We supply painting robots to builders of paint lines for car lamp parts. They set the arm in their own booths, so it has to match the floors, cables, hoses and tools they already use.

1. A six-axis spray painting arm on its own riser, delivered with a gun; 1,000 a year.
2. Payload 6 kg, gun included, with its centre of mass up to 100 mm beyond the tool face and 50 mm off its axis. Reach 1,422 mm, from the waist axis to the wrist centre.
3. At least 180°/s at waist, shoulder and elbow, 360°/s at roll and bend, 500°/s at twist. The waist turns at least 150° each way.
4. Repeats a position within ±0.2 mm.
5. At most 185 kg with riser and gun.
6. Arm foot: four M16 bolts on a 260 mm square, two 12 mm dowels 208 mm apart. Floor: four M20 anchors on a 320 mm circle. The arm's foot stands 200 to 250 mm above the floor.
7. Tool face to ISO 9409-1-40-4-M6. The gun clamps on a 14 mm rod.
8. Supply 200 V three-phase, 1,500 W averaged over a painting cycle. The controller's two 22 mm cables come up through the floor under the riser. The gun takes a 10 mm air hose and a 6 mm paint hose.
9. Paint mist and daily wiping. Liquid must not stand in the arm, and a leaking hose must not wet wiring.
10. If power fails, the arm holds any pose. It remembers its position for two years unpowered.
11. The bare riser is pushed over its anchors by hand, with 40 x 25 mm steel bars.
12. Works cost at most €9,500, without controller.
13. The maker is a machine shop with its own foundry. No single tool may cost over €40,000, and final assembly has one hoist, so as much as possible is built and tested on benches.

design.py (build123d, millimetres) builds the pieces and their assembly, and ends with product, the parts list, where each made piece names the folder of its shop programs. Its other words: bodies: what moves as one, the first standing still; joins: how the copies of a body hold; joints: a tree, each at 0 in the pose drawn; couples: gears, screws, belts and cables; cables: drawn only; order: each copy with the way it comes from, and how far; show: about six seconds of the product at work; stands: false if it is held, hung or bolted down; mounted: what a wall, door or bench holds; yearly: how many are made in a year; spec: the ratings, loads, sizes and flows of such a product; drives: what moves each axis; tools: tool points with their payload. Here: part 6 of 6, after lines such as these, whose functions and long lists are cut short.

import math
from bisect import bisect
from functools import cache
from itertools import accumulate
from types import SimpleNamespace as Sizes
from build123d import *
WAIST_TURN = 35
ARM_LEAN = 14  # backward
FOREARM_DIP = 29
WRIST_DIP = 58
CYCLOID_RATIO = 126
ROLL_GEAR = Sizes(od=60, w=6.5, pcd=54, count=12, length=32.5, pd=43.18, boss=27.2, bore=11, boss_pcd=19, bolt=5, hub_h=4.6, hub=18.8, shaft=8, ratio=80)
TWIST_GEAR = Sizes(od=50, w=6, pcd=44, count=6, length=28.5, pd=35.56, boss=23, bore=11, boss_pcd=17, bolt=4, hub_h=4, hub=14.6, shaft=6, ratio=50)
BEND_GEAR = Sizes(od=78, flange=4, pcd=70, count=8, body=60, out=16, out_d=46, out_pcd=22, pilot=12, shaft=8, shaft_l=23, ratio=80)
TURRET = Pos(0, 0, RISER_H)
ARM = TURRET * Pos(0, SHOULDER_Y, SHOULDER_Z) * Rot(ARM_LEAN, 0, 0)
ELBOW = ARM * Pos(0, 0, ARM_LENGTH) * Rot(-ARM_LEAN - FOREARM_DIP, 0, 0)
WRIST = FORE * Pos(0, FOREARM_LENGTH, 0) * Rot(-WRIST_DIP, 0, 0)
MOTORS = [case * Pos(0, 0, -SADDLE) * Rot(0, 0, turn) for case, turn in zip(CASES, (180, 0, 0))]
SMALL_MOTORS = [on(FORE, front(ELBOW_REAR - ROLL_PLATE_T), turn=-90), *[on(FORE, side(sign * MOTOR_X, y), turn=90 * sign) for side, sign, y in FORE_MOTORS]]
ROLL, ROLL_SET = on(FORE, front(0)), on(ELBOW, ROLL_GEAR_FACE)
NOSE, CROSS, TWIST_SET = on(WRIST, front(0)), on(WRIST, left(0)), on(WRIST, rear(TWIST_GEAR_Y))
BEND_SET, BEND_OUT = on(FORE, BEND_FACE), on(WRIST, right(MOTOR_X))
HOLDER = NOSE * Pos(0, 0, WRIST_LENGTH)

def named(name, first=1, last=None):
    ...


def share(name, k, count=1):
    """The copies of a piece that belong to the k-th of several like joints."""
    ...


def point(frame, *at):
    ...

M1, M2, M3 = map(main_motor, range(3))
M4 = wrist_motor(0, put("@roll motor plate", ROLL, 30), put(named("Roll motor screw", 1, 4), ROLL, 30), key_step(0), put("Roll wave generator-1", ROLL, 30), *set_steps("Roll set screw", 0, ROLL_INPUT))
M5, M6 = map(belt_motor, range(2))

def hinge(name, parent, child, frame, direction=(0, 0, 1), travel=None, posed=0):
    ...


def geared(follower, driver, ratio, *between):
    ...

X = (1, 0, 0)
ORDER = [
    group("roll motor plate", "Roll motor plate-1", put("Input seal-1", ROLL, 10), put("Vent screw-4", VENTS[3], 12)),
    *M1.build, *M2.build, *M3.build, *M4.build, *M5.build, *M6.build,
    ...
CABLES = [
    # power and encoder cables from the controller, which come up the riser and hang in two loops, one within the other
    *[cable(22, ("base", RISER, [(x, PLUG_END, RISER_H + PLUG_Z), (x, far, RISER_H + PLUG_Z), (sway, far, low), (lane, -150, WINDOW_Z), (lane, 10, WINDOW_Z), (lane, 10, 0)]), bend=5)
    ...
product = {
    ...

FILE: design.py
    "joins": [  # the riser's seams are MIG fillet welds
        *[[c, "Riser foot-1", "weld"] for c in ["Riser tube-1", "Riser collar-1", *named("Riser socket", 1, 4)]], ["Window frame-1", "Riser tube-1", "weld"], ["Riser plate-1", "Riser tube-1", "weld"],
        *[[c, "Riser plate-1", "press"] for c in named("Base dowel", 1, 2)], ["Flange dowel-1", "Gun holder-1", "press"], ["Roll seal-1", "Roll ring-1", "press"], ["Bulkhead plug-1", "Forearm-1", "press"], ["Hose strap-1", "Forearm-1", "tie"],
        ["Harness bush-1", "Turret-1", "press"], ["Window bush-1", "Roll shaft-1", "press"], ["Hose bush-1", "Elbow housing-1", "press"], ["Lead tie-1", "Roll shaft-1", "tie"],
        ["Tail seal-1", "Elbow housing-1", "press"], ["Input seal-1", "Roll motor plate-1", "press"], ["Tail bearing inner-1", "Roll shaft-1", "press"],
        ["Nose seal-1", "Nose ring-1", "press"], ["Cross seal-1", "Trunnion-1", "press"], *[[*share("Chain insert", k), *share("Chain bracket", k), "press"] for k in range(2)],
        *[[dowel, link, "press"] for dowel, link in zip(named("Link dowel", 1, 4), ["Roll shaft-1"] + ["Wrist housing-1"] * 3)],
        *M1.joins, *M2.joins, *M3.joins, *M4.joins, *M5.joins, *M6.joins],
    "joints": [
        hinge("waist", "base", "turret", TURRET, travel=(-170, 170), posed=WAIST_TURN),
        hinge("shoulder", "turret", "lower arm", ARM, (-1, 0, 0), (-90, 155), -ARM_LEAN),
        hinge("elbow", "lower arm", "elbow housing", ELBOW, X, (-85, 150), -ARM_LEAN - FOREARM_DIP),
        hinge("roll", "elbow housing", "forearm", ROLL, travel=(-180, 180)),
        hinge("bend", "forearm", "wrist", WRIST, X, (-135, 135), -WRIST_DIP),
        hinge("twist", "wrist", "flange", NOSE, travel=(-360, 360)),
        hinge("waist rotor", "turret", "waist rotor", MOTORS[0]), hinge("shoulder rotor", "turret", "shoulder rotor", MOTORS[1]), hinge("elbow rotor", "elbow housing", "elbow rotor", MOTORS[2]),
        hinge("roll rotor", "elbow housing", "roll rotor", SMALL_MOTORS[0]), hinge("bend rotor", "forearm", "bend rotor", SMALL_MOTORS[1]), hinge("bend input", "forearm", "bend input", BEND_SET),
        hinge("twist rotor", "forearm", "twist rotor", SMALL_MOTORS[2]), hinge("cross shaft", "wrist", "cross shaft", CROSS), hinge("twist input", "wrist", "twist input", NOSE)],
    "couples": [
        geared("waist rotor", "waist", CYCLOID_RATIO, M1.gear, "Reducer carrier-1"),
        geared("shoulder rotor", "shoulder", -CYCLOID_RATIO, M2.gear, "Reducer carrier-2"),
        geared("elbow rotor", "elbow", -CYCLOID_RATIO, M3.gear, "Elbow reducer carrier-1"),
        geared("roll rotor", "roll", -ROLL_GEAR.ratio, "Roll wave generator-1", "Roll flexspline-1"),
        geared("bend input", "bend", -BEND_GEAR.ratio, "Bend reducer input-1", "Bend reducer output-1"),
        {"follows": "bend rotor", "drive": "bend input", "between": ["Pulley-1", "Pulley-2"], "belt": "Bend belt-1"},
        geared("twist input", "twist", -TWIST_GEAR.ratio, "Twist wave generator-1", "Twist flexspline-1"),
        {"follows": "cross shaft", "drive": "twist input", "ratio": -1, "between": ["Mitre gear-1", "Mitre gear-2"]},
        # bending the wrist carries the cross shaft round, and the controller adds that angle to the twist motor; the couple leaves it out
        {"follows": "twist rotor", "drive": "cross shaft", "between": ["Pulley-3", "Pulley-4"], "belt": "Twist belt-1"}],
    "drives": [  # rated and peak torque are the reducers'; each motor's rated torque, through its gearing, covers the rated one
        {"joint": "waist", "by": M1.by, "rated": 410, "peak": 1000, "speed": 220, "brake": True},
        {"joint": "shoulder", "by": M2.by, "rated": 410, "peak": 1000, "speed": 200, "brake": True},
        {"joint": "elbow", "by": M3.by, "rated": 245, "peak": 600, "speed": 220, "brake": True},
        {"joint": "roll", "by": M4.by, "rated": 22, "peak": 43, "speed": 410, "brake": True},
        {"joint": "bend", "by": M5.by, "rated": 16, "peak": 37, "speed": 410, "brake": True},
        {"joint": "twist", "by": M6.by, "rated": 7, "peak": 23, "speed": 610, "brake": True, "with": "bend"}],
    "tools": [{"on": "Tool flange-1", "at": point(HOLDER, 0, 0, 0), "payload_kg": 6}],
    # All rails come from the controller's cabinet, by the power plug and the signal plug on the base; neither fits the other's inlet.
    #   Motors: 200 V three-phase from six servo amplifiers, with earth, by the power plug. The amplifiers limit and fuse them.
    #     Currents at rated and at peak joint torque: waist 7 and 17 A, shoulder 7 and 16 A, elbow 4 and 10.5 A, each wrist axis 1 and 2 A at most; peaks last under a second.
    #     The main motors' contacts bear 23 A at the base, 16 A in the elbow and 20 A at the motor; wires are 1.5 mm2 to waist and shoulder, 0.75 to the elbow, 0.25 to the wrist.
    #   Earth: a core to each motor, by its metal socket or its earth screw, and one to the screw in the connector plate.
    #   Brakes: from the brake board's six outputs, by the power plug, in each motor's power lead. 24 V lifts them, with 1 A a main brake and 0.4 A a wrist brake;
    #     after 0.3 s the board holds them at 12 V, where a main brake burns 6 W and a wrist brake 2.4 W.
    #   Encoders: 5 V, 0.4 A in all, and one RS-485 pair each to the servo board, by the signal plug. 3.6 V, 0.3 mA from the battery board keeps the turn counters while the 5 V is off.
    #   Gun valve: 24 V, 0.1 A from an output of the I/O board, by the signal plug.
    #   Waist and shoulder have a power and an encoder cable each. Two trunks run through the harness conduit to the connector behind the elbow's hatch, where the five leads of elbow and wrist plug in.
    #     The harness is made and tested on a bench: its plugs and inserts pass the bush, the bare grommet holes and the conduit's fittings.
    #   The stop buttons, on cabinet and pendant, drop the amplifiers' contactor and the brakes' supply, and the springs set all six brakes.
    "cables": CABLES,
    "order": ORDER,
    "show": [
        {"move": {"waist": -75, "shoulder": 42, "elbow": 48, "roll": 0, "bend": -10, "twist": 0}, "seconds": 1.2},
        {"move": {"waist": 5, "shoulder": 42, "elbow": 48, "roll": 25, "bend": -10, "twist": -40}, "seconds": 1.1},
        {"move": {"waist": -75, "shoulder": 52, "elbow": 44, "roll": -25, "bend": 6, "twist": 40}, "seconds": 1.1},
        {"move": {"waist": 5, "shoulder": 62, "elbow": 40, "roll": 25, "bend": 20, "twist": -40}, "seconds": 1.1},
        {"move": {"waist": 100, "shoulder": 30, "elbow": 45, "roll": -60, "bend": 70, "twist": 120}, "seconds": 1.3},
        {"move": {"waist": 0, "shoulder": 0, "elbow": 0, "roll": 0, "bend": 0, "twist": 0}, "seconds": 1.2}],
    "stands": False,
    "mounted": ["Riser foot-1"],
    "spec": {"grams": 130000 + 35000,
             "volts": 200, "watts": 1500,
             "mates": [["Tool flange-1", "PCD 40"], ["Base-1", "holes 260"]]},
}
